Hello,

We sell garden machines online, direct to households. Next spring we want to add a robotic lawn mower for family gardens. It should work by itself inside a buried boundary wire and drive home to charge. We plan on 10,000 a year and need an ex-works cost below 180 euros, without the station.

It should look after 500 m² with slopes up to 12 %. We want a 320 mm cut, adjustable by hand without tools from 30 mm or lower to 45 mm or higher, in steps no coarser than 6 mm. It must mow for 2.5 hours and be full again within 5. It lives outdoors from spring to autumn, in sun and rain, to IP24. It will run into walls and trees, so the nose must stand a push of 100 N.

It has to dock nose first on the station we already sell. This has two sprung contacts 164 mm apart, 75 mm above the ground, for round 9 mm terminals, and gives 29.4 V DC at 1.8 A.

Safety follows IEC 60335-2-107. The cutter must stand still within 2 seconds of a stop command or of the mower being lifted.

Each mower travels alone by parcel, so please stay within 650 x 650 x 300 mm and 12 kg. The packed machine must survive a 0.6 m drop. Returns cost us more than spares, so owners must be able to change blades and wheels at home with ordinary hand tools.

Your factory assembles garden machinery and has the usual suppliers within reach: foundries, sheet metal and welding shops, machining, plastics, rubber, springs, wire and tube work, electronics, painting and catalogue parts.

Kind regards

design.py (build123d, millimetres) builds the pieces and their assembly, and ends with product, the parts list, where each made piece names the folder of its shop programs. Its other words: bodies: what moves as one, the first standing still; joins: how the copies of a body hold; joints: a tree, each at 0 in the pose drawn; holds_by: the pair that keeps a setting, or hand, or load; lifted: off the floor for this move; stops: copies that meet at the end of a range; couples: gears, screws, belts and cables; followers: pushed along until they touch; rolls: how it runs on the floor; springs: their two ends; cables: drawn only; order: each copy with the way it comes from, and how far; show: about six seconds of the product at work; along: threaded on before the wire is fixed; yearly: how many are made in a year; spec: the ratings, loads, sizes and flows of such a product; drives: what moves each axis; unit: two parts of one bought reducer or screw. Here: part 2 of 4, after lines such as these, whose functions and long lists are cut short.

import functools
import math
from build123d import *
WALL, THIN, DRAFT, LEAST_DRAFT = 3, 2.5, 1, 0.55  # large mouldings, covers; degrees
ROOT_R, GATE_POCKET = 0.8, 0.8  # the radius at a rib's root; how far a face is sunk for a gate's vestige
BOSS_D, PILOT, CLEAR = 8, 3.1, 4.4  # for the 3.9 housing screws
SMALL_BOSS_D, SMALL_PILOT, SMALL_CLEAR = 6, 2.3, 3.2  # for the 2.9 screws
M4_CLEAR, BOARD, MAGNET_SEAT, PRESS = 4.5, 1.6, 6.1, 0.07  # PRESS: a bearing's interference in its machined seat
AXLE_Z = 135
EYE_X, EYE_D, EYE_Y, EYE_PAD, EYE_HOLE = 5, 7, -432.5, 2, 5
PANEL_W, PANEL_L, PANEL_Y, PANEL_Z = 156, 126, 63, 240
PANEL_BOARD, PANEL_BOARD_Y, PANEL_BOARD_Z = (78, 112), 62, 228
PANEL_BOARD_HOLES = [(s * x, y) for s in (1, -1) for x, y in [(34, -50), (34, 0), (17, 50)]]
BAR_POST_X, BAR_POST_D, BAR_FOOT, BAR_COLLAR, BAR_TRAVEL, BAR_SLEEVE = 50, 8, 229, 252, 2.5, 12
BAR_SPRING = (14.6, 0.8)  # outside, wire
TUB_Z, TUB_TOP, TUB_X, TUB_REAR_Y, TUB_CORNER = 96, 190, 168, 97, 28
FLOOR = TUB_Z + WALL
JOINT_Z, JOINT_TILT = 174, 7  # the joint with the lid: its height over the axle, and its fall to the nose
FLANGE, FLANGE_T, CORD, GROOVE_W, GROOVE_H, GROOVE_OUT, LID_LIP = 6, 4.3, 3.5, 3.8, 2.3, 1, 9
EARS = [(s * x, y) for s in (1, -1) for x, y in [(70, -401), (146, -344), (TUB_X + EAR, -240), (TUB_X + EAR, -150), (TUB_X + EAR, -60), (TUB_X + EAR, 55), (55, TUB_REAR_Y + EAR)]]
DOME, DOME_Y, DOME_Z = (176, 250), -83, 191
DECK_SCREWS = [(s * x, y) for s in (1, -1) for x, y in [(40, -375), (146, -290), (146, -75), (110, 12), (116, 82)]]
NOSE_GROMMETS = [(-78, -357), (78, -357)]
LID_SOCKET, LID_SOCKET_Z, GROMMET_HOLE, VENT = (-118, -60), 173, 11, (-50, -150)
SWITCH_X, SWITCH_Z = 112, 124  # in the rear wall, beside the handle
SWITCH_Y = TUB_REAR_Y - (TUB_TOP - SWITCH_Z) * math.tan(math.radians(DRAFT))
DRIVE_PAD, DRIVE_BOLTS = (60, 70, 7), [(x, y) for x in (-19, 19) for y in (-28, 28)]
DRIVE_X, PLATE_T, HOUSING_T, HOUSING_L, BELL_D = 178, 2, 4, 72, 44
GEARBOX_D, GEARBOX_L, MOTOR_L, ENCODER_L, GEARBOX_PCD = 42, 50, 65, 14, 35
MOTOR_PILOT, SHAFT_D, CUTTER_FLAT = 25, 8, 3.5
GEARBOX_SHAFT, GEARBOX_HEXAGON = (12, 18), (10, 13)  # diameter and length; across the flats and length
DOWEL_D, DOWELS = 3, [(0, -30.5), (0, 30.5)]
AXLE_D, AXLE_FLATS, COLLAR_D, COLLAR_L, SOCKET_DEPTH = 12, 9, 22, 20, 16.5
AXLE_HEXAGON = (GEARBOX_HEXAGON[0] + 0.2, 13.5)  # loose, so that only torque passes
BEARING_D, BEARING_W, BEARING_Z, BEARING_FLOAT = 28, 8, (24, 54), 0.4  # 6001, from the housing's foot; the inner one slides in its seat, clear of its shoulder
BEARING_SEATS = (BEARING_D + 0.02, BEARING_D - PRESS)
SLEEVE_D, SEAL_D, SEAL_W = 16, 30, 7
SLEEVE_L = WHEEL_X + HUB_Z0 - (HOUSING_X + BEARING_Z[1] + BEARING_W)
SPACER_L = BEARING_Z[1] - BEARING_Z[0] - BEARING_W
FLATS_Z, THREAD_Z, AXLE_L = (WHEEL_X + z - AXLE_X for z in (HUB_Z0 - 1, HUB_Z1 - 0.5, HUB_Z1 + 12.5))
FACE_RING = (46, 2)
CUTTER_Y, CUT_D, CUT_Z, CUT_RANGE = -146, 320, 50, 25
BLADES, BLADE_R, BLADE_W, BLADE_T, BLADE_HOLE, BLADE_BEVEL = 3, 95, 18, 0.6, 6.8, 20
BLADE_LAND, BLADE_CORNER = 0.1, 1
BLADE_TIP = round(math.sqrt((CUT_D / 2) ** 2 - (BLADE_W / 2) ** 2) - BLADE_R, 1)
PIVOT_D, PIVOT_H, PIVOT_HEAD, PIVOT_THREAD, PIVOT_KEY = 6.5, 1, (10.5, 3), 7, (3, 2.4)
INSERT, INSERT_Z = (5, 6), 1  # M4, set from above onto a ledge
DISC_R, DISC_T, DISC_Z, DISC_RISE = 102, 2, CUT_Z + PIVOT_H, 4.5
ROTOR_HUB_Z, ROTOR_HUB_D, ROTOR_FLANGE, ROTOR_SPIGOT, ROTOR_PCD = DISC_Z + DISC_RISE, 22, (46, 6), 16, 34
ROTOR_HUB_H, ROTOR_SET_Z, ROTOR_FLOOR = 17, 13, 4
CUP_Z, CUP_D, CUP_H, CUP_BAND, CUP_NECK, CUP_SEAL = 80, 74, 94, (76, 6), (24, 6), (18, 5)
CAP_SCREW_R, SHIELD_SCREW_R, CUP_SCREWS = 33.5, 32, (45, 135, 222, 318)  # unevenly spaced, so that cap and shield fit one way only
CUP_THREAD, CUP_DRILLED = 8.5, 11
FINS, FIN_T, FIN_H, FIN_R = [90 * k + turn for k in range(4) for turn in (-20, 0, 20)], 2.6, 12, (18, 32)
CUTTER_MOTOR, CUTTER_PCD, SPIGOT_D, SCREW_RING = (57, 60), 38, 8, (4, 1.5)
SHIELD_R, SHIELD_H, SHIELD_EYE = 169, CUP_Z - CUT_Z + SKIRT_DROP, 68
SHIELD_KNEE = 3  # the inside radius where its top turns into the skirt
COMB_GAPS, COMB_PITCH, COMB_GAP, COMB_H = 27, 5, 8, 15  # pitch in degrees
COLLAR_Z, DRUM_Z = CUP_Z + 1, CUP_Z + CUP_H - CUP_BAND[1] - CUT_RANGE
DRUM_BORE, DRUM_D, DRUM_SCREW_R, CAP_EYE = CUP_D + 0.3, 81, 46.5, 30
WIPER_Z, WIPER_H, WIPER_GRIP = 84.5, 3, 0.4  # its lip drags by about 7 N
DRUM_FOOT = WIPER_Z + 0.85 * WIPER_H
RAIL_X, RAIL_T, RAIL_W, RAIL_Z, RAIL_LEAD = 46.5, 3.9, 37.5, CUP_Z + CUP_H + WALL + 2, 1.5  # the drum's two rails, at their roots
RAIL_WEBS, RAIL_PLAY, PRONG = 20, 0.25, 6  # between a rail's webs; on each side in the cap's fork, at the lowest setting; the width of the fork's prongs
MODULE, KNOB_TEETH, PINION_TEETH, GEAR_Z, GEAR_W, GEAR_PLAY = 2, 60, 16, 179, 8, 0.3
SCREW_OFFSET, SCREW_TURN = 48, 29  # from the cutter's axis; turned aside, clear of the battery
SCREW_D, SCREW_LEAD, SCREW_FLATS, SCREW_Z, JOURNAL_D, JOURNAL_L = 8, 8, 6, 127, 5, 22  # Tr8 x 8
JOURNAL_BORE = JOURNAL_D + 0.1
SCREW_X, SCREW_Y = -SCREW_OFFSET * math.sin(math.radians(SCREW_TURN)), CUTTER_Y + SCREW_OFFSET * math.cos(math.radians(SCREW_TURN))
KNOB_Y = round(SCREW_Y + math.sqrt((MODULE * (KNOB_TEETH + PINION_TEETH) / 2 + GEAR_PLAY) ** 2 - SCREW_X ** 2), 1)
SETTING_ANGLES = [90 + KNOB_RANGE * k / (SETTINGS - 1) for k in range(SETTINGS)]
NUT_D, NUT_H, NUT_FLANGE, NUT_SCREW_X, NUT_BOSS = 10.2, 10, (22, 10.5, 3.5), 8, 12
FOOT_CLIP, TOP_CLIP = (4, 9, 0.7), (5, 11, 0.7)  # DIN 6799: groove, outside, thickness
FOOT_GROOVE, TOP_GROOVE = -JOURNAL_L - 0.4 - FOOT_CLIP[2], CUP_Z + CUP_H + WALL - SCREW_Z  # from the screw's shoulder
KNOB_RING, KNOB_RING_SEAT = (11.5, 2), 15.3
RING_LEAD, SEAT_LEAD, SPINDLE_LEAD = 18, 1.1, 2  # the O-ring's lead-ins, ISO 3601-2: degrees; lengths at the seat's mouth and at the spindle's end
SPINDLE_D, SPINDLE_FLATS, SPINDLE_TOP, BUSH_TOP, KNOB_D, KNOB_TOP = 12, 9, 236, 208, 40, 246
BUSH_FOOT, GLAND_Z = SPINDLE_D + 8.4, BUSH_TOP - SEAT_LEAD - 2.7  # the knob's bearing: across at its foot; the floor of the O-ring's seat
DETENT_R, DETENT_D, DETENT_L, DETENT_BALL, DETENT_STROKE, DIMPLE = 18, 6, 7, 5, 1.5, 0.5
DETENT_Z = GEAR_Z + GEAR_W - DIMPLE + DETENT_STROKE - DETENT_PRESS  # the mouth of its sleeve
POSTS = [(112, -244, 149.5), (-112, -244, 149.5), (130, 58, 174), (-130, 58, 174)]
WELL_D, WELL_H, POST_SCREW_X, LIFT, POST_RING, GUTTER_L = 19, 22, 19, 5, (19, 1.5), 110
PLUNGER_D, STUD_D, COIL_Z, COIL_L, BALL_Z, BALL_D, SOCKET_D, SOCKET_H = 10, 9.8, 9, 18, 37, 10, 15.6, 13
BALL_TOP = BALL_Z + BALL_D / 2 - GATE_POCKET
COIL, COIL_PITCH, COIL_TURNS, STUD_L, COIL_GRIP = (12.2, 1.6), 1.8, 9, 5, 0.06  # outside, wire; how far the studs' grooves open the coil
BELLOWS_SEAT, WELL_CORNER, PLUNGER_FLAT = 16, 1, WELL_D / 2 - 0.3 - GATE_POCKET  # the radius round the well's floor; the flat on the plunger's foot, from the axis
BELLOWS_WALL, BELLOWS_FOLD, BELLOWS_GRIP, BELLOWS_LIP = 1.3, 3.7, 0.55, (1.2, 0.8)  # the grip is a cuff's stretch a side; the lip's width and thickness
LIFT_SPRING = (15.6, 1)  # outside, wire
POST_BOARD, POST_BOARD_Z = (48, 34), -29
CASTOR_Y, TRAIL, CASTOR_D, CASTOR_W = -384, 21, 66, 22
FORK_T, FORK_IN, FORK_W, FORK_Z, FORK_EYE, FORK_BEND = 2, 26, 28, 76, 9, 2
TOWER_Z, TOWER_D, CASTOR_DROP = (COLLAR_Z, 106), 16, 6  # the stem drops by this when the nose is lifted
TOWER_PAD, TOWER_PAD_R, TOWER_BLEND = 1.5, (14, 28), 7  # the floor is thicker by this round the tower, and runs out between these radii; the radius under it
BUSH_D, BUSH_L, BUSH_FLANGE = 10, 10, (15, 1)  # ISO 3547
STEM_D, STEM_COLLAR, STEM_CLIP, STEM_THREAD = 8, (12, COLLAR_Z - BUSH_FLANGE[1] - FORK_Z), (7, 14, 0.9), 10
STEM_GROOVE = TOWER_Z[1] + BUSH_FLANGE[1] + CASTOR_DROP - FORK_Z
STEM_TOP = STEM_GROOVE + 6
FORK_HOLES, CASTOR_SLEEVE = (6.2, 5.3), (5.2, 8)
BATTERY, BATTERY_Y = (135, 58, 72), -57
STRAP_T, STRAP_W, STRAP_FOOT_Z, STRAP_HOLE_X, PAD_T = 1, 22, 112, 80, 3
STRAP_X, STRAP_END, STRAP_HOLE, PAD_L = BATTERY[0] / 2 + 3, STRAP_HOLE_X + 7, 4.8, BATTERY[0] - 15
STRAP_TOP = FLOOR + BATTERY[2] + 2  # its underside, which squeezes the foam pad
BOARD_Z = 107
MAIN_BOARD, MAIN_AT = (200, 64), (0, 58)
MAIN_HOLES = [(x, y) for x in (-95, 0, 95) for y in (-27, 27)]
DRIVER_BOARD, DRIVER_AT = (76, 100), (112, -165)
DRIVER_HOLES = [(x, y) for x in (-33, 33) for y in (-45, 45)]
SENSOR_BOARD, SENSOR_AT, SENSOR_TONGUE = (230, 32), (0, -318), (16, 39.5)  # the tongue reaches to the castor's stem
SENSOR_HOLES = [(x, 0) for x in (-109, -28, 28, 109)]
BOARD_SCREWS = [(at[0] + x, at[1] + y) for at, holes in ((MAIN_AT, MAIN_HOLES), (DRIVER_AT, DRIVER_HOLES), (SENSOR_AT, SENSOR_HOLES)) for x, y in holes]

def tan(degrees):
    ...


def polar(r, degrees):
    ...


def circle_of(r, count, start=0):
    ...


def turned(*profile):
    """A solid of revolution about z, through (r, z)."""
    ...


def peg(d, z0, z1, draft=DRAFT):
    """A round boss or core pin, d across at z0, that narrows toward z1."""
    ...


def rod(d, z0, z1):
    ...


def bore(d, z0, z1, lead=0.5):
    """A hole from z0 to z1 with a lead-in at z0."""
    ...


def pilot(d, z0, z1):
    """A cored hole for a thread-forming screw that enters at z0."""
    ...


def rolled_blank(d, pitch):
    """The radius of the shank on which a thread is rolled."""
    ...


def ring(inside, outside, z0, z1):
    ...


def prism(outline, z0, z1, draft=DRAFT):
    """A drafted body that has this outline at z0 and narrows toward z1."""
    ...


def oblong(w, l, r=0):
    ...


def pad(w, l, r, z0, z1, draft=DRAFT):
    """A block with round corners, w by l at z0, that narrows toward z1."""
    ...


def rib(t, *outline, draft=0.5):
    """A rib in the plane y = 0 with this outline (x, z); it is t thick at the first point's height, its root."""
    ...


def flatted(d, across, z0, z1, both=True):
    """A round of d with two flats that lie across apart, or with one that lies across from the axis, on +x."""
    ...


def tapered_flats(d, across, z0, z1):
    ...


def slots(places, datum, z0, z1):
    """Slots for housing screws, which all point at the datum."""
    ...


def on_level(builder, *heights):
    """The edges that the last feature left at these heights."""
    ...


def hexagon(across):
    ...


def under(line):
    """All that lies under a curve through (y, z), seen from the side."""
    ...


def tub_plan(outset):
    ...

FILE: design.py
# ---------------------------------------------------------------- tub and lid

def joint_z(y):
    return JOINT_Z + y * tan(JOINT_TILT)


def under_joint(rise=0):
    return under([(y, joint_z(y) + rise) for y in (-480, 200)])


def on_slope(builder, rise):
    """The edges that the last feature left in the joint's plane, or so far above it."""
    return builder.edges(Select.LAST).filter_by(lambda e: all(abs(at.Z - joint_z(at.Y) - rise) < 0.001 for at in (e @ 0, e @ 0.5, e @ 1)))


def sideways(side, x, y=0, z=AXLE_Z, turn=0):
    """A place whose z points out along the axle, on the left (1) or the right (-1)."""
    return Location((side * x, y, z), (0, side * 90, turn))


@functools.cache
def tub_body(wall):
    with BuildPart() as p:
        add(prism(tub_plan(-wall), TUB_TOP, TUB_Z + wall))
        fillet(p.faces().sort_by(Axis.Z)[0].edges(), 5 - wall)
    return p.part


@functools.cache
def make_tub():
    r, ledge, tower = DRUM_D / 2 + 0.1, CUP_D / 2 + 1.9, TOWER_D / 2
    (low, high), out = TOWER_Z, DRIVE_X - TUB_X
    with BuildPart() as p:
        add(tub_body(0))
        add(prism(tub_plan(FLANGE), TUB_TOP, TUB_Z) - under_joint(-FLANGE_T))
        fillet(Wire.combine(on_slope(p, -FLANGE_T)).sort_by(SortBy.LENGTH)[0].edges(), WALL / 2)
        add([Pos(x, y) * peg(11, joint_z(y) + 2, joint_z(y) - 4) for x, y in EARS])
        add([Pos(x, y) * peg(BOSS_D, joint_z(y), joint_z(y) - 14) for x, y in EARS])
        for side in (1, -1):  # a collar and four blind bosses carry each drive, which is screwed on from outside
            with Locations(sideways(side, TUB_X)):
                add([peg(BELL_D + 9.4, -2.5, out), *[Pos(*at) * peg(BOSS_D + 0.8, -2.5, out) for at in DRIVE_BOLTS]])
                add([Rot(0, 0, math.degrees(math.atan2(y, x))) * rib(2, (25, -2.5), (31, -2.5), (31, out - 1), (25, out - 1)) for x, y in DRIVE_BOLTS])
        add(under_joint(), mode=Mode.INTERSECT)
        add(tub_body(WALL), mode=Mode.SUBTRACT)
        add(prism(tub_plan(GROOVE_OUT + GROOVE_W / 2), TUB_Z, TUB_TOP, 0) - prism(tub_plan(GROOVE_OUT - GROOVE_W / 2), TUB_Z, TUB_TOP, 0) - under_joint(-GROOVE_H), mode=Mode.SUBTRACT)
        fillet(on_slope(p, -GROOVE_H), ROOT_R)
        add([Pos(x, y) * rod(PILOT, joint_z(y) - 12, TUB_TOP + 5) for x, y in EARS], mode=Mode.SUBTRACT)
        for side in (1, -1):  # openings for the drives
            with Locations(sideways(side, DRIVE_X)):
                add([peg(BELL_D + 0.4, 0, -out - 6), face_rebate(-1), *[Pos(*at) * pilot(PILOT, 0, -out - 1.3) for at in DRIVE_BOLTS]], mode=Mode.SUBTRACT)
        with Locations((0, CUTTER_Y)):  # the collar centres the drum, and its ledge carries the wiper
            add(turned((0, COLLAR_Z), (r + 2.8, COLLAR_Z), (r + 3.1, FLOOR), (0, FLOOR)))
            fillet(on_level(p, TUB_Z), WALL / 2)
            add(turned((0, COLLAR_Z), (ledge + 0.1, COLLAR_Z), (ledge, WIPER_Z), (r - 0.14, WIPER_Z), (r, FLOOR - 0.5), (r + 0.5, FLOOR), (0, FLOOR)), mode=Mode.SUBTRACT)
            with Locations(*circle_of(DRUM_SCREW_R, 4, 45 + SCREW_TURN)):
                add(peg(BOSS_D, TUB_Z, FLOOR - 13.5))
                add(pilot(PILOT, FLOOR, FLOOR - 11.5), mode=Mode.SUBTRACT)
        swell = turned((0, FLOOR), (TOWER_PAD_R[1], FLOOR), (TOWER_PAD_R[0], FLOOR + TOWER_PAD), (0, FLOOR + TOWER_PAD))
        add(Pos(0, CASTOR_Y) * swell & tub_body(WALL / 2))
        with Locations((0, CASTOR_Y)):  # a tower for the castor's two bushes; it blends into the floor, which springs when the castor meets a kerb
            add(turned((0, low), (tower - 0.2, low), (tower + 0.05, TUB_Z), (tower + 0.05, FLOOR), (tower - 0.05, high), (0, high)))
            outside, inside = on_level(p, TUB_Z), on_level(p, FLOOR + TOWER_PAD)
            fillet(outside, TOWER_BLEND)
            fillet(inside, ROOT_R)
            add([bore(BUSH_D - 0.04, end, (low + high) / 2) for end in TOWER_Z], mode=Mode.SUBTRACT)
        with Locations(*DECK_SCREWS):
            add(peg(BOSS_D, FLOOR, TUB_Z + 13.5))
            add(pilot(PILOT, TUB_Z, TUB_Z + 11.5), mode=Mode.SUBTRACT)
        with Locations(*BOARD_SCREWS):
            add(peg(SMALL_BOSS_D + 0.3, FLOOR, BOARD_Z))
            add(pilot(SMALL_PILOT, BOARD_Z, FLOOR - 1), mode=Mode.SUBTRACT)
        with Locations((STRAP_HOLE_X, BATTERY_Y), (-STRAP_HOLE_X, BATTERY_Y)):
            add(peg(BOSS_D + 0.4, FLOOR, STRAP_FOOT_Z))
            add(pilot(PILOT, STRAP_FOOT_Z, FLOOR - 0.5), mode=Mode.SUBTRACT)
        with Locations((0, BATTERY_Y)):  # a fence round the battery
            w, l = BATTERY[0] + 1, BATTERY[1] + 1
            add(pad(w + 4.4, l + 4.4, 4, FLOOR, FLOOR + 10))
            fillet(on_level(p, FLOOR), ROOT_R)
            add(pad(w + 0.35, l + 0.35, 2, FLOOR + 10, FLOOR), mode=Mode.SUBTRACT)
            fillet(on_level(p, FLOOR), 0.5)  # clear of the battery's edge
        with Locations(*[(s * 110, y) for s in (1, -1) for y in (-100, -232)], (-110, -165)):  # ribs on the floor
            add(rib(2, (-48, FLOOR), (48, FLOOR), (44, FLOOR + 5), (-44, FLOOR + 5)))
        with Locations(*NOSE_GROMMETS):
            add(rod(GROMMET_HOLE, TUB_Z, FLOOR), mode=Mode.SUBTRACT)
        with Locations(Location((SWITCH_X, SWITCH_Y, SWITCH_Z), (-90, 0, 0))):  # for a 19 x 13 rocker switch
            add(pad(19.1, 12.9, 0, -WALL - 1, 1, 0), mode=Mode.SUBTRACT)
    return p.part


def face_rebate(way):
    """Holds a 46 x 2 O-ring by its outside, and squeezes it by a quarter; sunk from z = 0."""
    return rod(FACE_RING[0] + 2 * FACE_RING[1] + 0.4, 0, way * 0.75 * FACE_RING[1])


def make_lid_seal():
    path = (prism(tub_plan(GROOVE_OUT), TUB_Z, TUB_TOP, 0) & under_joint(-GROOVE_H / 2)).faces().sort_by(Axis.Z)[-1].outer_wire()
    with BuildPart() as p:
        with BuildSketch(Plane(path @ 0, z_dir=path % 0)):
            Circle(CORD / 2)
        sweep(path=path)
    return p.part


def rounded(boss, r, end=-1):
    """A boss or core pin with the edge of its upper (-1) or lower (0) end rounded."""
    with BuildPart() as p:
        add(boss)
        fillet(p.faces().sort_by(Axis.Z)[end].edges(), r)
    return p.part


@functools.cache
def lid_body(drop):
    """All that lies under the lid's top, or under a face so much lower: a dome over gears and battery, and level seats; the sunk ones drain forward down the slope."""
    rise, hollow, proud = THIN - drop, THIN / 2 + drop, 1.5 * THIN - drop  # each corner has half the wall inside, and one wall more outside
    with BuildPart() as p:
        add(under_joint(rise))
        with Locations((0, DOME_Y)):
            add(rounded(pad(DOME[0] + 4 - 2 * drop, DOME[1] + 4 - 2 * drop, 30 - drop, 140, DOME_Z + rise, 3), 6 - drop))
        fillet(on_slope(p, rise), hollow)
        for x, y, z in POSTS:
            with Locations((x, y)):
                if z > joint_z(y) + THIN:
                    add(rounded(pad(58 - 2 * drop, 34 - 2 * drop, 12 - drop, 135, z - drop, 3), proud))
                    fillet(on_slope(p, rise), hollow)
                else:
                    add(Pos(0, 17 - GUTTER_L / 2) * pad(54 + 2 * drop, GUTTER_L + 2 * drop, 12 + drop, 190, z - drop, 3), mode=Mode.SUBTRACT)
                    fillet(on_slope(p, rise), proud)
                    floor = p.faces().filter_by(Plane.XY).sort_by_distance((x, y, z))[0]
                    fillet([e for e in floor.edges() if e.center().Y > y - GUTTER_L / 2], hollow)
        with Locations(LID_SOCKET):
            add(rounded(peg(38 - 2 * drop, 160, LID_SOCKET_Z - drop * 1.2, 3), proud))
        fillet(on_slope(p, rise), hollow)
    return p.part


@functools.cache
def make_lid():
    top = DOME_Z + THIN
    with BuildPart() as p:
        with BuildSketch(Plane.XY.offset(TUB_Z)):
            add(tub_plan(FLANGE))
            with Locations(*EARS):
                Circle(5.5)
        extrude(amount=120)
        add(lid_body(0), mode=Mode.INTERSECT)
        add([Pos(x, y) * peg(10, joint_z(y) - 2, joint_z(y) + THIN + 1) for x, y in EARS])
        add(lid_body(THIN), mode=Mode.SUBTRACT)
        lip = prism(tub_plan(-4.5), TUB_TOP, TUB_Z, LEAST_DRAFT) - prism(tub_plan(-6.3), TUB_Z, TUB_TOP, LEAST_DRAFT)
        add((lip - under_joint(-LID_LIP)) & under_joint(0.5))  # locates it in the tub, and keeps its edge straight on the seal
        fillet(on_slope(p, 0), ROOT_R)
        add(slots(EARS, (0, KNOB_Y), TUB_Z, 200), mode=Mode.SUBTRACT)
        with Locations(*POSTS):  # closed wells for the plungers, and bosses for cap and sensor board
            add(rounded(peg(WELL_D + 4.6, -1, -WELL_H - 2), WELL_CORNER + 2, 0))
            fillet(on_level(p, *{z - THIN for _, _, z in POSTS}), ROOT_R)
            add([rounded(peg(WELL_D + 0.4, 0, -WELL_H, LEAST_DRAFT), WELL_CORNER, 0), rod(POST_RING[0] + 2 * POST_RING[1] + 0.8, 0, -0.75 * POST_RING[1])], mode=Mode.SUBTRACT)
            with Locations((POST_SCREW_X, 0), (-POST_SCREW_X, 0)):
                add(peg(SMALL_BOSS_D + 0.6, -1, POST_BOARD_Z + BOARD, 0.6))
                add([pilot(SMALL_PILOT, 0, -13), pilot(SMALL_PILOT, POST_BOARD_Z + BOARD, -14.5)], mode=Mode.SUBTRACT)
        with Locations((0, KNOB_Y)):  # the knob's bearing, with a seat for an 11.5 x 2 O-ring
            seat = KNOB_RING_SEAT / 2
            add([peg(BUSH_FOOT, top, BUSH_TOP), peg(SPINDLE_D + 6, DOME_Z, GEAR_Z + GEAR_W + 0.2)])
            fillet(on_level(p, top, DOME_Z), ROOT_R)
            add(peg(SPINDLE_D + 0.25, BUSH_TOP, GEAR_Z + GEAR_W, -LEAST_DRAFT), mode=Mode.SUBTRACT)
            add(turned((0, GLAND_Z), (seat, GLAND_Z), (seat, BUSH_TOP - SEAT_LEAD), (seat + SEAT_LEAD * tan(RING_LEAD), BUSH_TOP), (0, BUSH_TOP)), mode=Mode.SUBTRACT)
        with Locations((SCREW_X, SCREW_Y)):  # a ring keeps the pinion down, and doesn't touch the screw
            add(peg(15, DOME_Z, GEAR_Z + GEAR_W + 0.5) - peg(11.4, GEAR_Z + GEAR_W, DOME_Z))
        with Locations((0, KNOB_Y + DETENT_R)):  # a blind seat for the detent
            add([peg(DETENT_D + 4.6, top, DETENT_Z + DETENT_L + 2.5), peg(DETENT_D + 4.6, DOME_Z, DETENT_Z + 1)])
            add(bore(DETENT_D - 0.05, DETENT_Z + 1, DETENT_Z + DETENT_L + 0.5, 0.15), mode=Mode.SUBTRACT)
        add([Pos(*LID_SOCKET) * rod(12.2, LID_SOCKET_Z - WALL, LID_SOCKET_Z), Pos(*VENT) * rod(8, DOME_Z, top)], mode=Mode.SUBTRACT)
    return p.part


def make_battery_strap():
    """A hat of strip; the undersides of its feet are at z = 0."""
    x, end, high, t = STRAP_X, STRAP_END, STRAP_TOP - STRAP_FOOT_Z, STRAP_T
    with BuildPart() as p:
        with BuildSketch(Plane.XZ.offset(-STRAP_W / 2)) as s:
            half = [(x, high), (x, 0), (end, 0), (end, t), (x + t, t), (x + t, high + t)]
            Polygon(*half, *[(-u, v) for u, v in half[::-1]], align=None)
            fillet([v for v in s.vertices() if (round(abs(v.X), 3), round(v.Y, 3)) in ((x, high), (x + t, t))], t)
            fillet([v for v in s.vertices() if (round(abs(v.X), 3), round(v.Y, 3)) in ((x, 0), (x + t, high + t))], 2 * t)
        extrude(amount=STRAP_W, dir=(0, -1, 0))
        fillet([e for e in p.edges().filter_by(Axis.Z) if abs(e.center().X) > end - 0.1], 2)
        with Locations((STRAP_HOLE_X, 0), (-STRAP_HOLE_X, 0)):
            Hole(STRAP_HOLE / 2)
    return p.part


def make_battery_pad():
    with BuildPart() as p:
        extrude(oblong(PAD_L, STRAP_W, 3), amount=PAD_T)
    return p.part


def bare_board(size, holes):
    with BuildPart() as p:
        extrude(oblong(*size, 2), amount=BOARD)
        with Locations(*holes):
            Hole(SMALL_CLEAR / 2)
    return p.part


def make_main_board():
    return bare_board(MAIN_BOARD, MAIN_HOLES)


def make_driver_board():
    return bare_board(DRIVER_BOARD, DRIVER_HOLES)


def make_sensor_board():
    with BuildPart() as p:
        add(bare_board(SENSOR_BOARD, SENSOR_HOLES))
        with Locations((0, -(SENSOR_BOARD[1] + SENSOR_TONGUE[1]) / 2)):
            add(pad(*SENSOR_TONGUE, 0, 0, BOARD, 0))
        fillet([e for e in p.edges().filter_by(Axis.Z) if abs(abs(e.center().X) - SENSOR_TONGUE[0] / 2) < 0.01], 2)
    return p.part


def make_panel_board():
    return bare_board(PANEL_BOARD, PANEL_BOARD_HOLES)


def make_post_board():
    return bare_board(POST_BOARD, [(POST_SCREW_X, 0), (-POST_SCREW_X, 0)])


# ---------------------------------------------------------------- wheel drives

def make_motor_plate():
    with BuildPart() as p:
        extrude(oblong(*DRIVE_PAD), amount=PLATE_T)
        Hole(MOTOR_PILOT / 2 + 0.05)
        with Locations(*DOWELS):
            Hole(DOWEL_D / 2 + 0.05)
        with Locations(*DRIVE_BOLTS, *circle_of(GEARBOX_PCD / 2, 4)):
            Hole(M4_CLEAR / 2)
    return p.part


def make_axle_housing():
    """Seats for two 6001 bearings and a 16 x 30 x 7 lip seal. Two pegs centre it on the motor plate."""
    loose, seat, bell = BEARING_SEATS[0] / 2, BEARING_SEATS[1] / 2, BELL_D / 2
    inner, outer, lip = BEARING_Z[0] + BEARING_W + BEARING_FLOAT, BEARING_Z[1], HOUSING_L - SEAL_W - 1
    with BuildPart() as p:
        add(pad(*DRIVE_PAD, 0, HOUSING_T))
        add(turned((0, 0), (bell + 3, 0), (bell + 2.8, 8), (seat + 3.8, 23), (seat + 3.2, HOUSING_L), (0, HOUSING_L)))
        with PolarLocations(0, 4):
            add(rib(2.6, (15, HOUSING_T), (29, HOUSING_T), (28.8, 8), (17, 44), (15, 44)))
        add(turned((0, 0), (bell, 0), (bell - 0.1, 6.5), (seat + 0.8, 21.5), (loose, 23), (loose, inner), (seat - 1.3, inner), (seat - 1.6, outer),
                   (seat, outer), (seat, lip - 0.4), (seat + 0.4, lip), (SEAL_D / 2 - 0.075, lip), (SEAL_D / 2, HOUSING_L - 1), (SEAL_D / 2 + 0.4, HOUSING_L), (0, HOUSING_L)), mode=Mode.SUBTRACT)
        add(face_rebate(1), mode=Mode.SUBTRACT)
        with Locations(*DRIVE_BOLTS):
            add(rod(M4_CLEAR, 0, HOUSING_T), mode=Mode.SUBTRACT)
        with Locations(*DOWELS):
            add(turned((0, 0), (DOWEL_D / 2, 0), (DOWEL_D / 2, -1.4), (DOWEL_D / 2 - 0.4, -1.8), (0, -1.8)))
    return p.part


def make_axle():
    """A socket for the gearmotor's hexagon at z = 0, two flats for the wheel and an M8 end."""
    r, collar, socket = AXLE_D / 2 - 0.005, COLLAR_D / 2, AXLE_HEXAGON[0] / 2
    with BuildPart() as p:
        add(turned((0, 0), (collar - 0.5, 0), (collar, 0.5), (collar, COLLAR_L - 3), (collar - 3, COLLAR_L), (r, COLLAR_L), (r, THREAD_Z - 0.5), (r - 0.5, THREAD_Z),
                   (3.15, THREAD_Z), (3.15, THREAD_Z + 2), (4, THREAD_Z + 2), (4, AXLE_L - 0.8), (3.2, AXLE_L), (0, AXLE_L)))
        add(turned((0, 0), (socket + 1, 0), (socket, 1), (socket, SOCKET_DEPTH), (0, SOCKET_DEPTH + socket * tan(20))), mode=Mode.SUBTRACT)
        extrude(hexagon(AXLE_HEXAGON[0]), amount=AXLE_HEXAGON[1], mode=Mode.SUBTRACT)
        with Locations(*[(s * (AXLE_FLATS / 2 + 2), 0) for s in (1, -1)]):
            add(pad(4, 20, 0, FLATS_Z, THREAD_Z, 0), mode=Mode.SUBTRACT)
    return p.part


def bush(inside, outside, length):
    with BuildPart() as p:
        add(ring(inside, outside, 0, length))
        chamfer([e for e in p.edges().filter_by(GeomType.CIRCLE) if e.radius > outside / 2 - 0.01], 0.4)
    return p.part


def make_bearing_spacer():
    return bush(AXLE_D + 0.2, SLEEVE_D, SPACER_L)


def make_seal_sleeve():
    return bush(AXLE_D + 0.02, SLEEVE_D, SLEEVE_L)


# ---------------------------------------------------------------- cutter

def cup_screws(r, turn=0):
    return [polar(r, angle + turn) for angle in CUP_SCREWS]


def make_motor_cup(tapped=True):
    """Die-cast; its fins stand in the rotor's wind and cool the motor. The outside is turned to slide in the drum. Its underside is at z = 0."""
    r, band, neck, seal = CUP_D / 2, CUP_H - CUP_BAND[1], CUP_NECK[0] / 2, CUP_SEAL[0] / 2
    with BuildPart() as p:
        add(turned((5, 1), (5, -1), (seal, -1), (seal, 0.5 - CUP_NECK[1]), (seal + 0.5, -CUP_NECK[1]), (neck - 0.1, -CUP_NECK[1]), (neck, 0), (r - 1, 0), (r, 2), (r, band),
                   (CUP_BAND[0] / 2, band), (CUP_BAND[0] / 2 + 0.15, CUP_H), (r - 2, CUP_H), (r - 3.4, WALL), (MOTOR_PILOT / 2 + 0.15, WALL), (MOTOR_PILOT / 2 + 0.1, 1)))
        with Locations(*[Rot(0, 0, angle) for angle in CUP_SCREWS]):
            add(Pos(CUTTER_MOTOR[0] / 2 + 8.3, 0) * pad(16, 9.4, 4.6, WALL, CUP_H, 0.5) & rod(CUP_D - 1, 0, CUP_H))
        with Locations(*[Rot(0, 0, angle) * Pos(sum(FIN_R) / 2, 0) for angle in FINS]):
            add(pad(FIN_R[1] - FIN_R[0], FIN_T, 1.2, 0, -FIN_H, 2))
        with Locations(*cup_screws(SHIELD_SCREW_R)):  # spigots through the shield take the screws' clamp
            add(peg(SPIGOT_D, 0, -WALL))
        if tapped:
            with Locations(*[down(*at, CUP_H) for at in cup_screws(CAP_SCREW_R)], *[(*at, -WALL) for at in cup_screws(SHIELD_SCREW_R)]):
                add([rod(4, 0, CUP_THREAD), rod(3.3, CUP_THREAD, CUP_DRILLED)], mode=Mode.SUBTRACT)
        with Locations(*circle_of(CUTTER_PCD / 2, 4, 45)):  # each hole has an O-ring under the motor
            add([peg(M4_CLEAR, 0, WALL), peg(SCREW_RING[0] + 2 * SCREW_RING[1] + 0.6, WALL, WALL - 0.75 * SCREW_RING[1])], mode=Mode.SUBTRACT)
    return p.part

def make_cup_cap():
    """Carries the cup on the height nut, and its forks slide on the drum's rails; the motor's leads rise through its eye. Its underside is at z = 0."""
    w, l, low = NUT_FLANGE[0] + 2, NUT_D + 3.6, WALL - NUT_BOSS
    fork = round(RAIL_W - 2 * (DRUM_Z + CUP_BAND[1] - FLOOR - WALL) * tan(LEAST_DRAFT) + 2 * RAIL_PLAY, 1)
    with BuildPart() as p:
        with BuildSketch():
            Circle(CUP_BAND[0] / 2)
            Polygon((-28, 24), (28, 24), (w / 2, SCREW_OFFSET), (-w / 2, SCREW_OFFSET), align=None)
            with Locations((0, SCREW_OFFSET)):
                RectangleRounded(w, l, 6.5)
            RectangleRounded(2 * (RAIL_X + WALL), fork + 2 * PRONG, 1.5)
            with PolarLocations(RAIL_X + WALL, 2):
                RectangleRounded(2 * WALL + RAIL_T + 1.5, fork, ROOT_R, mode=Mode.SUBTRACT)
            Circle(CAP_EYE / 2, mode=Mode.SUBTRACT)
        extrude(amount=WALL)
        with PolarLocations(CUP_D / 2 - 4.3, 4):  # pilots in the cup's mouth
            add(pad(2, 16, 0, 0, -2.5))
        with Locations((0, SCREW_OFFSET)):
            add(pad(w, l, 6.5, 0, low, LEAST_DRAFT))
            add(peg(NUT_D + 0.55, low, WALL, LEAST_DRAFT), mode=Mode.SUBTRACT)
            with Locations((NUT_SCREW_X, 0), (-NUT_SCREW_X, 0)):
                add(pilot(SMALL_PILOT, low, 0.5), mode=Mode.SUBTRACT)
        with Locations(*cup_screws(CAP_SCREW_R)):
            Hole(M4_CLEAR / 2)
    return p.part


def drum_rail():
    """It stands on the drum's flange, at z = 0. Its tip leads the cap's fork in, and two webs tie it to the drum's wall."""
    web = RAIL_X - DRUM_BORE / 2
    with BuildPart() as p:
        add(pad(RAIL_T, RAIL_W, 0, 0, RAIL_Z - FLOOR - WALL, LEAST_DRAFT))
        chamfer(p.edges().group_by(Axis.Z)[-1].filter_by(Axis.X), RAIL_LEAD)
        with Locations((-web / 2, RAIL_WEBS / 2), (-web / 2, -RAIL_WEBS / 2)):
            add(pad(web, WALL, 0, 0, DRUM_Z - FLOOR - WALL, LEAST_DRAFT))
    return p.part


def make_drum():
    """One bore guides the cup, two rails keep it from turning, and its foot keeps the wiper in. The tower on its tail carries the height screw, and is open behind for the clip.
    The flange's underside is at z = 0."""
    r, wall, foot, high, top = DRUM_BORE / 2, DRUM_D / 2, DRUM_FOOT - FLOOR, DRUM_Z - FLOOR, SCREW_Z - FLOOR
    with BuildPart() as p:
        with BuildSketch():
            Circle(wall + 5)
            with PolarLocations(0, 2, 45, 180):
                SlotCenterToCenter(2 * DRUM_SCREW_R, 12)
            RectangleRounded(2 * (RAIL_X + WALL), RAIL_W + 4, 2)
        extrude(amount=WALL)
        add([peg(DRUM_D, WALL, high, LEAST_DRAFT), peg(DRUM_D, 0, foot, LEAST_DRAFT)])
        add(Rot(0, 0, 270) * rib(2, (r + 1, WALL), (wall + 4.5, WALL), (r + 1, high - 5)))
        with PolarLocations(RAIL_X, 2):
            add(Pos(0, 0, WALL) * drum_rail())
        with Locations((0, SCREW_OFFSET)):
            add([Pos(0, -1) * pad(16, 17, 0, 0, top - JOURNAL_L + WALL), peg(JOURNAL_D + 6, top - JOURNAL_L, top)])
            add(Rot(0, 0, -90) * rib(2.6, (3, top - JOURNAL_L), (SCREW_OFFSET - r - 1, top - JOURNAL_L), (SCREW_OFFSET - r - 1, top), (3, top)))
            add([Pos(0, 3.5) * pad(10.6, 20, 0, 0, top - JOURNAL_L), bore(JOURNAL_BORE, top, top - JOURNAL_L, 0.3)], mode=Mode.SUBTRACT)
        add(turned((0, foot), (r + 0.6, foot), (r, foot + 0.6), (r, high - 0.4), (r + 0.4, high), (0, high)), mode=Mode.SUBTRACT)
        with Locations(*circle_of(DRUM_SCREW_R, 4, 45)):
            Hole(CLEAR / 2)
    return p.part


def wiper_lip():
    """From the lip's tip up its inner face."""
    r = CUP_D / 2
    return [(r - WIPER_GRIP, -1.9), (r - WIPER_GRIP, -1.5), (r + 1.1, 0.7), (r + 1.1, WIPER_H)]


def make_cup_wiper():
    """A ring that the drum clamps on the tub's ledge, at z = 0. Its thin lip points down, and keeps grit and splashes out of the guide."""
    r, outer = CUP_D / 2, DRUM_D / 2 + 0.15
    with BuildPart() as p:
        add(turned(*wiper_lip(), (outer, WIPER_H), (outer, 0), (r + 1.7, 0), (r + 0.3, -1.9)))
    return p.part


def shield_line(drop):
    return [(CUP_D / 2 + 12, -drop), (SHIELD_R - 14 - drop * 0.3, -9 - drop), (SHIELD_R - 2 - drop * 0.85, -15 - drop * 0.6), (SHIELD_R - drop, -SHIELD_H)]


def comb_gaps():
    gap = Pos(SHIELD_R, 0) * pad(20, COMB_GAP, 0, -SHIELD_H, COMB_H - SHIELD_H, 3)
    return [Rot(0, 0, (k - (COMB_GAPS - 1) / 2) * COMB_PITCH - 90) * gap for k in range(COMB_GAPS)]


def make_shield():
    """Its skirt shuts the blades in. Ahead it is a comb that lets the grass through, but no finger. Its top, under the cup, is at z = 0."""
    outside, inside = shield_line(0), shield_line(WALL)
    with BuildPart() as p:
        with BuildSketch(Plane.XZ) as s:
            Polygon((SHIELD_EYE / 2, 0), *outside, *inside[::-1], (SHIELD_EYE / 2, -WALL), align=None)
            for knee, r in ((inside[2], SHIELD_KNEE), (outside[2], SHIELD_KNEE + WALL)):
                fillet(s.vertices().sort_by_distance(knee)[0], r)
        revolve(axis=Axis.Z)
        with PolarLocations(0, 8, SCREW_TURN):
            add(rib(2, (SHIELD_R - 16, -10), (SHIELD_R - 20, -3), (CUP_D / 2 + 13, -0.5), (CUP_D / 2 + 13, -1.5)))
        with Locations(*cup_screws(SHIELD_SCREW_R, SCREW_TURN)):
            add(rod(SPIGOT_D + 7, -WALL, 0))
            add(rod(SPIGOT_D + 0.3, -WALL, 0), mode=Mode.SUBTRACT)
        add(comb_gaps(), mode=Mode.SUBTRACT)
    return p.part


def make_rotor_hub():
    """Its spigot's end is at z = 0; the motor's 8 mm shaft stands on the bore's floor."""
    flange, top, r = ROTOR_FLANGE[0] / 2, WALL + ROTOR_FLANGE[1], ROTOR_HUB_D / 2
    with BuildPart() as p:
        add(turned((0, 0), (ROTOR_SPIGOT / 2 - 0.5, 0), (ROTOR_SPIGOT / 2, 0.5), (ROTOR_SPIGOT / 2, WALL), (flange, WALL), (flange, top), (r, top), (r, ROTOR_HUB_H - 0.5), (r - 0.5, ROTOR_HUB_H), (0, ROTOR_HUB_H)))
        add([bore(SHAFT_D, ROTOR_HUB_H, ROTOR_FLOOR), rod(M4_CLEAR, 0, ROTOR_FLOOR)], mode=Mode.SUBTRACT)
        with Locations(*circle_of(ROTOR_PCD / 2, 3, 60)):
            Hole(2)
        with Locations(Location((0, 0, ROTOR_SET_Z), (0, 90, 0))):
            add(rod(5, 0, r), mode=Mode.SUBTRACT)
    return p.part


def make_cutter_disc():
    """Thin toward the rim, so that it stops quickly. The underside of its rim is at z = 0."""
    eye, seat, flat = ROTOR_SPIGOT / 2 + 0.05, ROTOR_FLANGE[0] / 2 + 6, BLADE_R - 30
    with BuildPart() as p:
        add(turned((eye, DISC_RISE), (seat, DISC_RISE), (flat, 0), (DISC_R, 0), (DISC_R - 0.2, DISC_T + 2), (DISC_R - 1.8, DISC_T + 2), (DISC_R - 2, DISC_T), (flat, DISC_T), (seat, DISC_RISE + WALL), (eye, DISC_RISE + WALL)))
        with PolarLocations(0, 2 * BLADES):
            add(rib(1.6, (BLADE_R - 3.5, DISC_T - 1), (BLADE_R - 3.7, 5), (seat + 2, DISC_RISE + WALL + 1), (seat + 1.8, DISC_RISE + 1), (flat, DISC_T - 1)))
        with PolarLocations(BLADE_R, BLADES):  # bosses for the blade screws' inserts
            add(peg(INSERT[0] + 6.6, DISC_T, INSERT_Z + INSERT[1]))
            add([rod(4.2, 0, INSERT_Z), rod(INSERT[0], INSERT_Z, INSERT_Z + INSERT[1])], mode=Mode.SUBTRACT)
        with Locations(*circle_of(ROTOR_PCD / 2, 3, 60)):
            add(rod(M4_CLEAR, 0, 10), mode=Mode.SUBTRACT)
    return p.part


def make_blade():
    """It swings about the origin; both long edges are ground, so that it cuts either way round."""
    bevel = (BLADE_T - BLADE_LAND) / tan(BLADE_BEVEL)
    with BuildPart() as p:
        with BuildSketch(Plane.YZ.offset(-BLADE_W / 2)):
            half = [(BLADE_W / 2, 0), (BLADE_W / 2, BLADE_LAND), (BLADE_W / 2 - bevel, BLADE_T)]
            Polygon(*half, *[(-y, z) for y, z in half[::-1]], align=None)
        extrude(amount=BLADE_W / 2 + BLADE_TIP, dir=(1, 0, 0))
        with Locations((BLADE_TIP / 2 - BLADE_W / 4, 0)):
            add(pad(BLADE_W / 2 + BLADE_TIP, BLADE_W, BLADE_CORNER, 0, BLADE_T, 0), mode=Mode.INTERSECT)
        Hole(BLADE_HOLE / 2)
    return p.part


def blade_screw_head():
    r, high = PIVOT_HEAD[0] / 2, PIVOT_HEAD[1]
    return [(0, -high), (r - 1.2, -high), (r, -1.5), (r, 0), (PIVOT_D / 2, 0), (PIVOT_D / 2, PIVOT_H)]


def make_blade_screw():
    """An M4 shoulder screw with a hexagon socket; the blade lies on its head, at z = 0."""
    end, blank = PIVOT_H + PIVOT_THREAD, rolled_blank(4, 0.7)
    with BuildPart() as p:
        add(turned(*blade_screw_head(), (blank, PIVOT_H), (blank, PIVOT_H + 0.7), (2, PIVOT_H + 0.7), (2, end), (0, end)))
        with BuildSketch(Plane.XY.offset(-PIVOT_HEAD[1])):
            RegularPolygon(PIVOT_KEY[0] / 2, 6, major_radius=False)
        extrude(amount=PIVOT_KEY[1], mode=Mode.SUBTRACT)
    return p.part


# ---------------------------------------------------------------- height adjuster

def gear(teeth):
    """Involute teeth of 20 degrees, thinned for backlash; one points along +x."""
    pitch = MODULE * teeth / 2
    base, root, tip = pitch * math.cos(math.radians(20)), pitch - 1.25 * MODULE, pitch + MODULE

    def half(r):
        roll = math.acos(min(base / r, 1))
        return 90 / teeth + math.degrees(tan(20) - math.radians(20) - math.tan(roll) + roll - 0.08 * MODULE / (2 * pitch))

    with BuildSketch() as s:
        with BuildLine():
            for k in range(teeth):
                at = 360 * k / teeth
                for side in (1, -1):
                    ThreePointArc(*[polar(r, at + side * half(r)) for r in (root, pitch, tip)])
                Line(polar(tip, at - half(tip)), polar(tip, at + half(tip)))
                Line(polar(root, at + half(root)), polar(root, at + 360 / teeth - half(root)))
        make_face()
    return s.sketch


def spindle_end(play, z0, z1):
    """The spindle above its O-ring. Its flats run out in a cone, up which the ring slides to its seat."""
    r, ramp = (SPINDLE_D + play) / 2, (SPINDLE_D - SPINDLE_FLATS + 1) / 2
    return tapered_flats(SPINDLE_D + play, SPINDLE_FLATS + play, z0, z1) + peg(2 * r, z0, z0 + ramp / tan(RING_LEAD), RING_LEAD)


def make_knob_gear():
    """Gear and hollow spindle in one; the gear's underside is at z = 0."""
    root, top, r = MODULE * (KNOB_TEETH / 2 - 1.25), SPINDLE_TOP - GEAR_Z, SPINDLE_D / 2
    shoulder = BUSH_TOP - GEAR_Z + 0.2
    with BuildPart() as p:
        extrude(gear(KNOB_TEETH), amount=GEAR_W)
        add(peg(2 * root - 5, 0, GEAR_W - THIN), mode=Mode.SUBTRACT)
        with PolarLocations(0, 6):
            add(rib(1.8, (r - 1, GEAR_W - THIN), (root - 1.5, GEAR_W - THIN), (root - 1.5, 1), (r - 1, 1)))
        add([peg(SPINDLE_D + 0.6, GEAR_W - THIN, 0), peg(SPINDLE_D, shoulder, GEAR_W, -LEAST_DRAFT)])
        add(spindle_end(0, shoulder, top))
        foot = r - (top - SPINDLE_LEAD - shoulder) * tan(LEAST_DRAFT)  # the end's lead-in opens the O-ring
        add(turned((foot, top - SPINDLE_LEAD), (r, top - SPINDLE_LEAD), (r, top), (foot - SPINDLE_LEAD * tan(RING_LEAD), top)), mode=Mode.SUBTRACT)
        add([peg(6, 0, top - 15), pilot(PILOT, top, top - 13)], mode=Mode.SUBTRACT)
        with Locations(*[(*polar(DETENT_R, angle), GEAR_W - DIMPLE + DETENT_BALL / 2) for angle in SETTING_ANGLES]):  # a dimple for each setting
            Sphere(DETENT_BALL / 2, mode=Mode.SUBTRACT)
    return p.part


def make_height_knob():
    """A fluted cup; its hub stands on the lid's bearing, at z = 0."""
    top, seat = KNOB_TOP - BUSH_TOP - 0.2, SPINDLE_TOP - BUSH_TOP - 0.2
    with BuildPart() as p:
        add(peg(KNOB_D, 2, top))
        fillet(p.faces().sort_by(Axis.Z)[-1].edges(), 2)
        with PolarLocations(KNOB_D / 2 + 4.3, 10):
            add(peg(11, top, top - 18), mode=Mode.SUBTRACT)
        add(peg(KNOB_D - 6, 2, top - THIN), mode=Mode.SUBTRACT)
        fillet(on_level(p, top - THIN), THIN / 2)
        add(peg(SPINDLE_D + 5.5, top - THIN, 0, 0.6))
        fillet(on_level(p, top - THIN), THIN / 2)
        add(spindle_end(0.15, 0, seat), mode=Mode.SUBTRACT)
        add([rod(CLEAR, seat, top), peg(10, top, seat + WALL)], mode=Mode.SUBTRACT)
        for k, angle in enumerate(SETTING_ANGLES):  # a tick for each 5 of height, the longer the higher
            length = 10.5 - 1.6 * k
            add(Rot(0, 0, angle) * Pos(17 - length / 2, 0) * pad(length, 1, 0, top - 0.4, top, 0), mode=Mode.SUBTRACT)
    return p.part


def make_pinion():
    """Its underside is at z = 0."""
    root = MODULE * (PINION_TEETH / 2 - 1.25)
    with BuildPart() as p:
        extrude(gear(PINION_TEETH), amount=GEAR_W)
        add(peg(2 * root - 5, 0, GEAR_W - THIN), mode=Mode.SUBTRACT)
        add(peg(13.5, GEAR_W - THIN, 0))
        add(flatted(SCREW_D + 0.15, SCREW_FLATS + 0.15, 0, GEAR_W), mode=Mode.SUBTRACT)
    return p.part


# ---------------------------------------------------------------- shell posts, each about the top of its seat on the lid

def make_post_cap():
    with BuildPart() as p:
        add(pad(2 * POST_SCREW_X + 9, 24, 9, 0, THIN))
        add([peg(BELLOWS_SEAT, THIN, COIL_Z - 1), peg(WELL_D + 0.2, 0, -1.5)])
        add([bore(PLUNGER_D + 0.4, 0, COIL_Z), peg(LIFT_SPRING[0] + 0.6, -1.5, 0)], mode=Mode.SUBTRACT)
        with Locations((POST_SCREW_X, 0), (-POST_SCREW_X, 0)):
            Hole(SMALL_CLEAR / 2)
    return p.part


def coil_turns(turns, wider=0):
    """These turns of the post's coil, counted from its foot; they are also the grooves into which it is screwed."""
    path = Helix(COIL_PITCH, COIL_PITCH, (COIL[0] - COIL[1] + wider) / 2)
    with BuildPart() as p:
        with BuildSketch(Plane(path @ 0, z_dir=path % 0)):
            Circle(COIL[1] / 2)
        sweep(path=path, is_frenet=True)
    return [Pos(0, 0, COIL_Z + (COIL_L - COIL_TURNS * COIL_PITCH) / 2 + k * COIL_PITCH) * p.part for k in turns]


def make_plunger():
    """Its step meets the cap when the shell is lifted; a magnet sits in its foot, and the coil screws onto its stud."""
    foot, rim, r, stud_r = -WELL_H, WELL_D / 2 - 0.3, PLUNGER_D / 2, STUD_D / 2
    with BuildPart() as p:
        add(turned((0, foot), (rim - WELL_CORNER, foot), (rim, foot + WELL_CORNER), (rim, foot + THIN), (r + 1.5, foot + THIN), (r + 1.3, -LIFT), (r + 0.05, -LIFT), (r - 0.09, COIL_Z), (stud_r, COIL_Z),
                   (stud_r, COIL_Z + STUD_L - 0.5), (stud_r - 0.5, COIL_Z + STUD_L), (0, COIL_Z + STUD_L)))
        split(bisect_by=Plane((PLUNGER_FLAT, 0, foot + WELL_CORNER), z_dir=(1, 0, tan(DRAFT))), keep=Keep.BOTTOM)  # keeps the gate's vestige off the well's wall
        add([bore(MAGNET_SEAT, foot, foot + 3, 0.3), peg(5.2, foot + 3, COIL_Z + 3)], mode=Mode.SUBTRACT)
        for turn in coil_turns(range(3), COIL_GRIP):
            add(turn, mode=Mode.SUBTRACT)
    return p.part


def make_ball_head():
    collar, r = COIL_Z + COIL_L, STUD_D / 2
    with BuildPart() as p:
        add(turned((0, collar - STUD_L), (r - 0.5, collar - STUD_L), (r, collar - STUD_L + 0.5), (r, collar), (BELLOWS_SEAT / 2, collar + 0.1), (BELLOWS_SEAT / 2, collar + 2), (3.2, collar + 2.2), (3, BALL_Z), (0, BALL_Z)))
        with Locations((0, 0, BALL_Z)):
            Sphere(BALL_D / 2)
        split(bisect_by=Plane.XY.offset(BALL_TOP), keep=Keep.BOTTOM)  # keeps the gate's vestige off the socket
        add(peg(3.8, collar - STUD_L, BALL_Z + 2), mode=Mode.SUBTRACT)
        for turn in coil_turns(range(COIL_TURNS - 3, COIL_TURNS), COIL_GRIP):
            add(turn, mode=Mode.SUBTRACT)
    return p.part


def make_ball_socket():
    """The ball's centre is at the origin."""
    r, h, mouth = SOCKET_D / 2 + 0.2, SOCKET_H / 2, BALL_D / 2 - 1.2
    with BuildPart() as p:
        add(turned((0, h), (r - 0.6, h), (r, h - 0.6), (r, -h), (mouth + 2, -h), (mouth, -3.6), (mouth, 0), (0, 0)))
        Sphere(BALL_D / 2, mode=Mode.SUBTRACT)
    return p.part


def bellows_line():
    top, low, r = COIL_Z + COIL_L + 2, THIN + 0.5, BELLOWS_SEAT / 2 - BELLOWS_GRIP
    return [(r, top), *[(r + BELLOWS_FOLD * (k % 2), top - 3 - 3 * k) for k in range(7)], (r, low)]


def make_bellows():
    """It grips the ball head's collar and the cap's sleeve, and shuts the well. Its lip lies over the collar, which takes it along when the shell is lifted."""
    (cuff, top), (wide, thick) = bellows_line()[0], BELLOWS_LIP
    with BuildPart() as p:
        add(turned(*bellows_line(), *[(r + BELLOWS_WALL, z) for r, z in bellows_line()[::-1]]))
        add(ring(2 * (cuff - wide), 2 * (cuff + BELLOWS_WALL), top, top + thick))
    return p.part


def coil(outside, wire, length):
    with BuildPart() as p:
        add(ring(outside - 2 * wire, outside, 0, length))
    return p.part


def make_lift_spring():
    return coil(*LIFT_SPRING, WELL_H - THIN)


def make_stop_spring():
    return coil(*BAR_SPRING, BAR_COLLAR - PANEL_Z)


# ---------------------------------------------------------------- castor

def fork_corners():
    """One leg's corners (y, z, radius) under the crown's top: its edges run from two knees to a round eye about the axle."""
    eye, knee, ends = Vector(TRAIL, CASTOR_D / 2 - FORK_Z), -(FORK_T + FORK_BEND + 6), []
    for side in (-1, 1):
        way = eye - Vector(side * FORK_W / 2, knee)
        edge = math.degrees(math.atan2(way.Y, way.X) + side * math.asin(FORK_EYE / way.length))
        ends.append((Vector(side * FORK_W / 2, knee), Vector(*polar(1, edge))))
    tips = [start + way * ((eye.Y - FORK_EYE - start.Y) / way.Y) for start, way in ends]
    return [(-FORK_W / 2, knee, 4), *[(tip.X, tip.Y, FORK_EYE - 0.5) for tip in tips], (FORK_W / 2, knee, 4)]


def fork_leg():
    with BuildSketch() as s:
        Polygon((-FORK_W / 2, 0), *[corner[:2] for corner in fork_corners()], (FORK_W / 2, 0), align=None)
        for y, z, radius in fork_corners():
            fillet(s.vertices().sort_by_distance((y, z, 0))[0], radius)
    return s.sketch


def make_castor_fork():
    with BuildPart() as p:
        with BuildSketch(Plane.XZ.offset(-50)):
            with Locations((0, -FORK_Z / 2)):
                RectangleRounded(FORK_IN + 2 * FORK_T, FORK_Z, FORK_BEND + FORK_T)
                RectangleRounded(FORK_IN, FORK_Z - 2 * FORK_T, FORK_BEND, mode=Mode.SUBTRACT)
        extrude(amount=100, dir=(0, -1, 0))
        extrude(Plane.YZ.offset(-20) * fork_leg(), amount=40, dir=(1, 0, 0), mode=Mode.INTERSECT)
        add([rod(FORK_HOLES[0], -FORK_T, 0), Location((0, TRAIL, CASTOR_D / 2 - FORK_Z), (0, 90, 0)) * rod(FORK_HOLES[1], -20, 20)], mode=Mode.SUBTRACT)
    return p.part


def make_castor_stem():
    """The collar's underside is at z = 0, with M6 below it. The groove takes a DIN 6799 clip, and the top the lift sensor's magnet."""
    r, collar, groove, blank = STEM_D / 2 - 0.01, STEM_COLLAR[1], STEM_GROOVE, rolled_blank(6, 1)
    with BuildPart() as p:
        add(turned((0, -STEM_THREAD), (3, -STEM_THREAD), (3, -1), (blank, -1), (blank, 0), (STEM_COLLAR[0] / 2, 0), (STEM_COLLAR[0] / 2, collar), (r, collar), (r, groove),
                   (STEM_CLIP[0] / 2, groove), (STEM_CLIP[0] / 2, groove + 1), (r, groove + 1), (r, STEM_TOP - 0.4), (r - 0.4, STEM_TOP), (0, STEM_TOP)))
        add(rod(MAGNET_SEAT, STEM_TOP - 3, STEM_TOP), mode=Mode.SUBTRACT)
    return p.part


def make_castor_sleeve():
    return bush(*CASTOR_SLEEVE, FORK_IN)


def make_castor_wheel():
    """A crowned tyre on a web with six ribs; its middle plane is z = 0."""
    r, w, hub, eye = CASTOR_D / 2, CASTOR_W / 2, FORK_IN / 2 - 0.4, CASTOR_SLEEVE[1] / 2 + 0.1
    with BuildPart() as p:
        with BuildSketch(Plane.XZ):
            with BuildLine():
                ThreePointArc((r - 3, -w), (r, 0), (r - 3, w))
                half = [(r - 3, w), (r - 5, w), (r - 5.2, 1.5), (7, 1.5), (6.8, hub), (eye + hub * tan(LEAST_DRAFT), hub)]
                Polyline(*half, (eye, 0), *[(x, -z) for x, z in half[::-1]])
            make_face()
        revolve(axis=Axis.Z)
        with PolarLocations(0, 6):
            add([rib(2, (6, 0), (r - 4.5, 0), (r - 4.5, side * (w - 2)), (6, side * (w - 2))) for side in (1, -1)])
    return p.part


# ---------------------------------------------------------------- bought parts

def tapping(d, length):
    head = round(1.9 * d, 1) / 2
    return turned((0, -length), (0.1 * d, -length), (d / 2, 0.8 * d - length), (d / 2, 0), (head, 0), (head, 0.48 * d), (0.63 * d, 0.83 * d), (0, 0.83 * d))


def button(d, length):
    """ISO 7380."""
    return turned((0, -length), (0.38 * d, -length), (d / 2, 0.12 * d - length), (d / 2, 0), (0.95 * d, 0), (0.86 * d, 0.22 * d), (0.38 * d, 0.55 * d), (0, 0.55 * d))


def lock_nut(d):
    """ISO 7040."""
    across, body, high = {4: (7, 3.2, 5), 5: (8, 4.7, 6.2), 6: (10, 5.2, 7), 8: (13, 6.8, 9.2)}[d]
    with BuildPart() as p:
        extrude(hexagon(across), amount=body)
        add(rod(0.94 * across, body, high))
        Hole(d / 2)
    return p.part


def e_clip(groove, outside, thick):
    """DIN 6799, open toward +x."""
    with BuildPart() as p:
        add(ring(groove, outside, 0, thick))
        with Locations((outside / 2, 0)):
            Box(outside, 0.83 * groove, 2, mode=Mode.SUBTRACT)
    return p.part


def thin_nut(d, across, high):
    """ISO 4035."""
    with BuildPart() as p:
        extrude(hexagon(across), amount=high)
        Hole(d / 2)
    return p.part


def o_ring(inside, cord):
    with BuildPart() as p:
        Torus((inside + cord) / 2, cord / 2)
    return p.part


def lip_seal(shaft, outside, width):
    r, rim = shaft / 2, outside / 2
    return turned((r, 0), (r + 1.2, 0), (r + 2.2, width - 1.5), (rim - 1.5, width - 1.5), (rim - 1.5, 0), (rim, 0), (rim, width), (r + 1, width), (r, 1))


def grommet(*leads):
    """It grips each lead, given by its diameter and place."""
    hole = GROMMET_HOLE / 2
    with BuildPart() as p:
        add(turned((0, -WALL - 2), (hole + 1.2, -WALL - 2), (hole + 1.2, -WALL), (hole + 0.2, -WALL), (hole + 0.2, 0), (hole + 2, 0), (hole + 2, 2), (0, 2)))
        add([Pos(x, y) * rod(d, -WALL - 2, 2) for d, x, y in leads], mode=Mode.SUBTRACT)
    return p.part


def eye_holder():
    r = EYE_HOLE / 2
    return turned((1.35, -1), (r + 0.4, -1), (r + 0.4, 0), (r, 0), (r, EYE_PAD), (r + 0.8, EYE_PAD), (r + 0.8, EYE_PAD + 1), (1.35, EYE_PAD + 1))


def panel_socket():
    """M12 x 1 at both ends; its flange, at z = 0, has an O-ring of its own."""
    return turned((0, -10), (6, -10), (6, 0), (8.5, 0), (8.5, 3), (6, 3), (6, 13), (0, 13))


def angled_plug():
    with BuildPart() as p:
        add([turned((6, 4), (7.5, 4), (7.5, 15), (6.7, 15), (6.7, 26), (5.7, 27), (0, 27), (0, 13), (6, 13)), Location((0, 0, 21.5), (-90, 0, 0)) * peg(10, 0, 32, 3)])
    return p.part


def gearmotor():
    """Planetary gearbox, motor and Hall encoder; its face is at z = 0."""
    r, motor, tail = GEARBOX_D / 2, -GEARBOX_L, -GEARBOX_L - MOTOR_L
    with BuildPart() as p:
        add(turned((0, PLATE_T), (MOTOR_PILOT / 2, PLATE_T), (MOTOR_PILOT / 2, 0), (r, 0), (r, -12), (r - 0.6, -12), (r - 0.6, motor + 8), (r, motor + 8), (r, motor), (r - 1.5, motor - 1), (r - 0.5, motor - 3),
                   (r - 0.5, tail + 4), (r, tail + 4), (r, tail), (r - 3, tail), (r - 3.5, tail - ENCODER_L), (0, tail - ENCODER_L)))
        add([rod(GEARBOX_SHAFT[0] + 0.1, -10, PLATE_T), rod(20.1, -13.02, -9.98)], mode=Mode.SUBTRACT)
        with Locations(*circle_of(GEARBOX_PCD / 2, 4)):
            add(rod(4, -9, 0), mode=Mode.SUBTRACT)
    return p.part


def gearmotor_shaft():
    """Its planet carrier lies in the gearbox."""
    (d, length), (across, long) = GEARBOX_SHAFT, GEARBOX_HEXAGON
    with BuildPart() as p:
        add([rod(20, -13, -10), rod(d, -10, length - long), prism(hexagon(across), length - long, length, 0)])
    return p.part


def cutter_shaft():
    """A flat for the hub's set screw, and M4 in its end."""
    length = CUP_Z + WALL - ROTOR_HUB_Z - ROTOR_FLOOR
    with BuildPart() as p:
        add([rod(SHAFT_D, -50, length - 12), flatted(SHAFT_D, CUTTER_FLAT, length - 12, length, both=False)])
        add(rod(4, length - 11, length), mode=Mode.SUBTRACT)
    return p.part


def lead_screw():
    """Tr8 x 8, with a journal under its shoulder at z = 0, two grooves for clips and two flats for the pinion."""
    j, r, foot, seat = JOURNAL_D / 2, SCREW_D / 2, -JOURNAL_L - 3, GEAR_Z - SCREW_Z
    with BuildPart() as p:
        add([turned((0, foot), (j - 0.5, foot), (j, foot + 0.5), (j, 0), (r, 0), (r, seat), (0, seat)), flatted(SCREW_D, SCREW_FLATS, seat, seat + GEAR_W)])
        add([ring(clip[0], SCREW_D + 1, z, z + clip[2] + 0.05) for clip, z in ((FOOT_CLIP, FOOT_GROOVE), (TOP_CLIP, TOP_GROOVE))], mode=Mode.SUBTRACT)
    return p.part


def lead_nut():
    """The top of its flange is at z = 0."""
    d, across, thick = NUT_FLANGE
    with BuildPart() as p:
        add([Rot(0, 0, 90) * flatted(d, across, -thick, 0), rod(NUT_D, 0, NUT_H)])
        Hole(SCREW_D / 2 + 0.05)
        with Locations((NUT_SCREW_X, 0), (-NUT_SCREW_X, 0)):
            Hole(1.75)
    return p.part


def detent_sleeve():
    """Its mouth, at z = 0, is rolled in over the ball; a spring lies behind the ball."""
    r, ball = DETENT_D / 2, DETENT_BALL / 2
    return turned((ball - 0.2, 0), (r + 0.25, 0), (r + 0.25, 1), (r, 1), (r, DETENT_L), (0, DETENT_L), (0, DETENT_BALL), (ball + 0.05, DETENT_BALL), (ball + 0.05, 0.5))


def post_coil():
    path = Helix(COIL_PITCH, COIL_TURNS * COIL_PITCH, (COIL[0] - COIL[1]) / 2, center=(0, 0, COIL_Z + (COIL_L - COIL_TURNS * COIL_PITCH) / 2))
    with BuildPart() as p:
        with BuildSketch(Plane(path @ 0, z_dir=path % 0)):
            Circle(COIL[1] / 2)
        sweep(path=path, is_frenet=True)
    return p.part


def flanged_bush():
    """The flange lies below z = 0."""
    r, (flange, thick) = STEM_D / 2 + 0.03, BUSH_FLANGE
    return turned((r, -thick), (flange / 2, -thick), (flange / 2, 0), (BUSH_D / 2, 0), (BUSH_D / 2, BUSH_L - thick - 0.5), (BUSH_D / 2 - 0.3, BUSH_L - thick), (r, BUSH_L - thick))


def end_cap():
    """It grips the castor's tower below z = 0."""
    r, top = TOWER_D / 2 - 0.2, FORK_Z + STEM_TOP + 1.5 - TOWER_Z[1]
    return turned((r, -5), (r + 1.4, -5), (r + 1.4, top), (r, top + 1.4), (0, top + 1.4), (0, top), (r - 0.5, top), (r, top - 0.5))
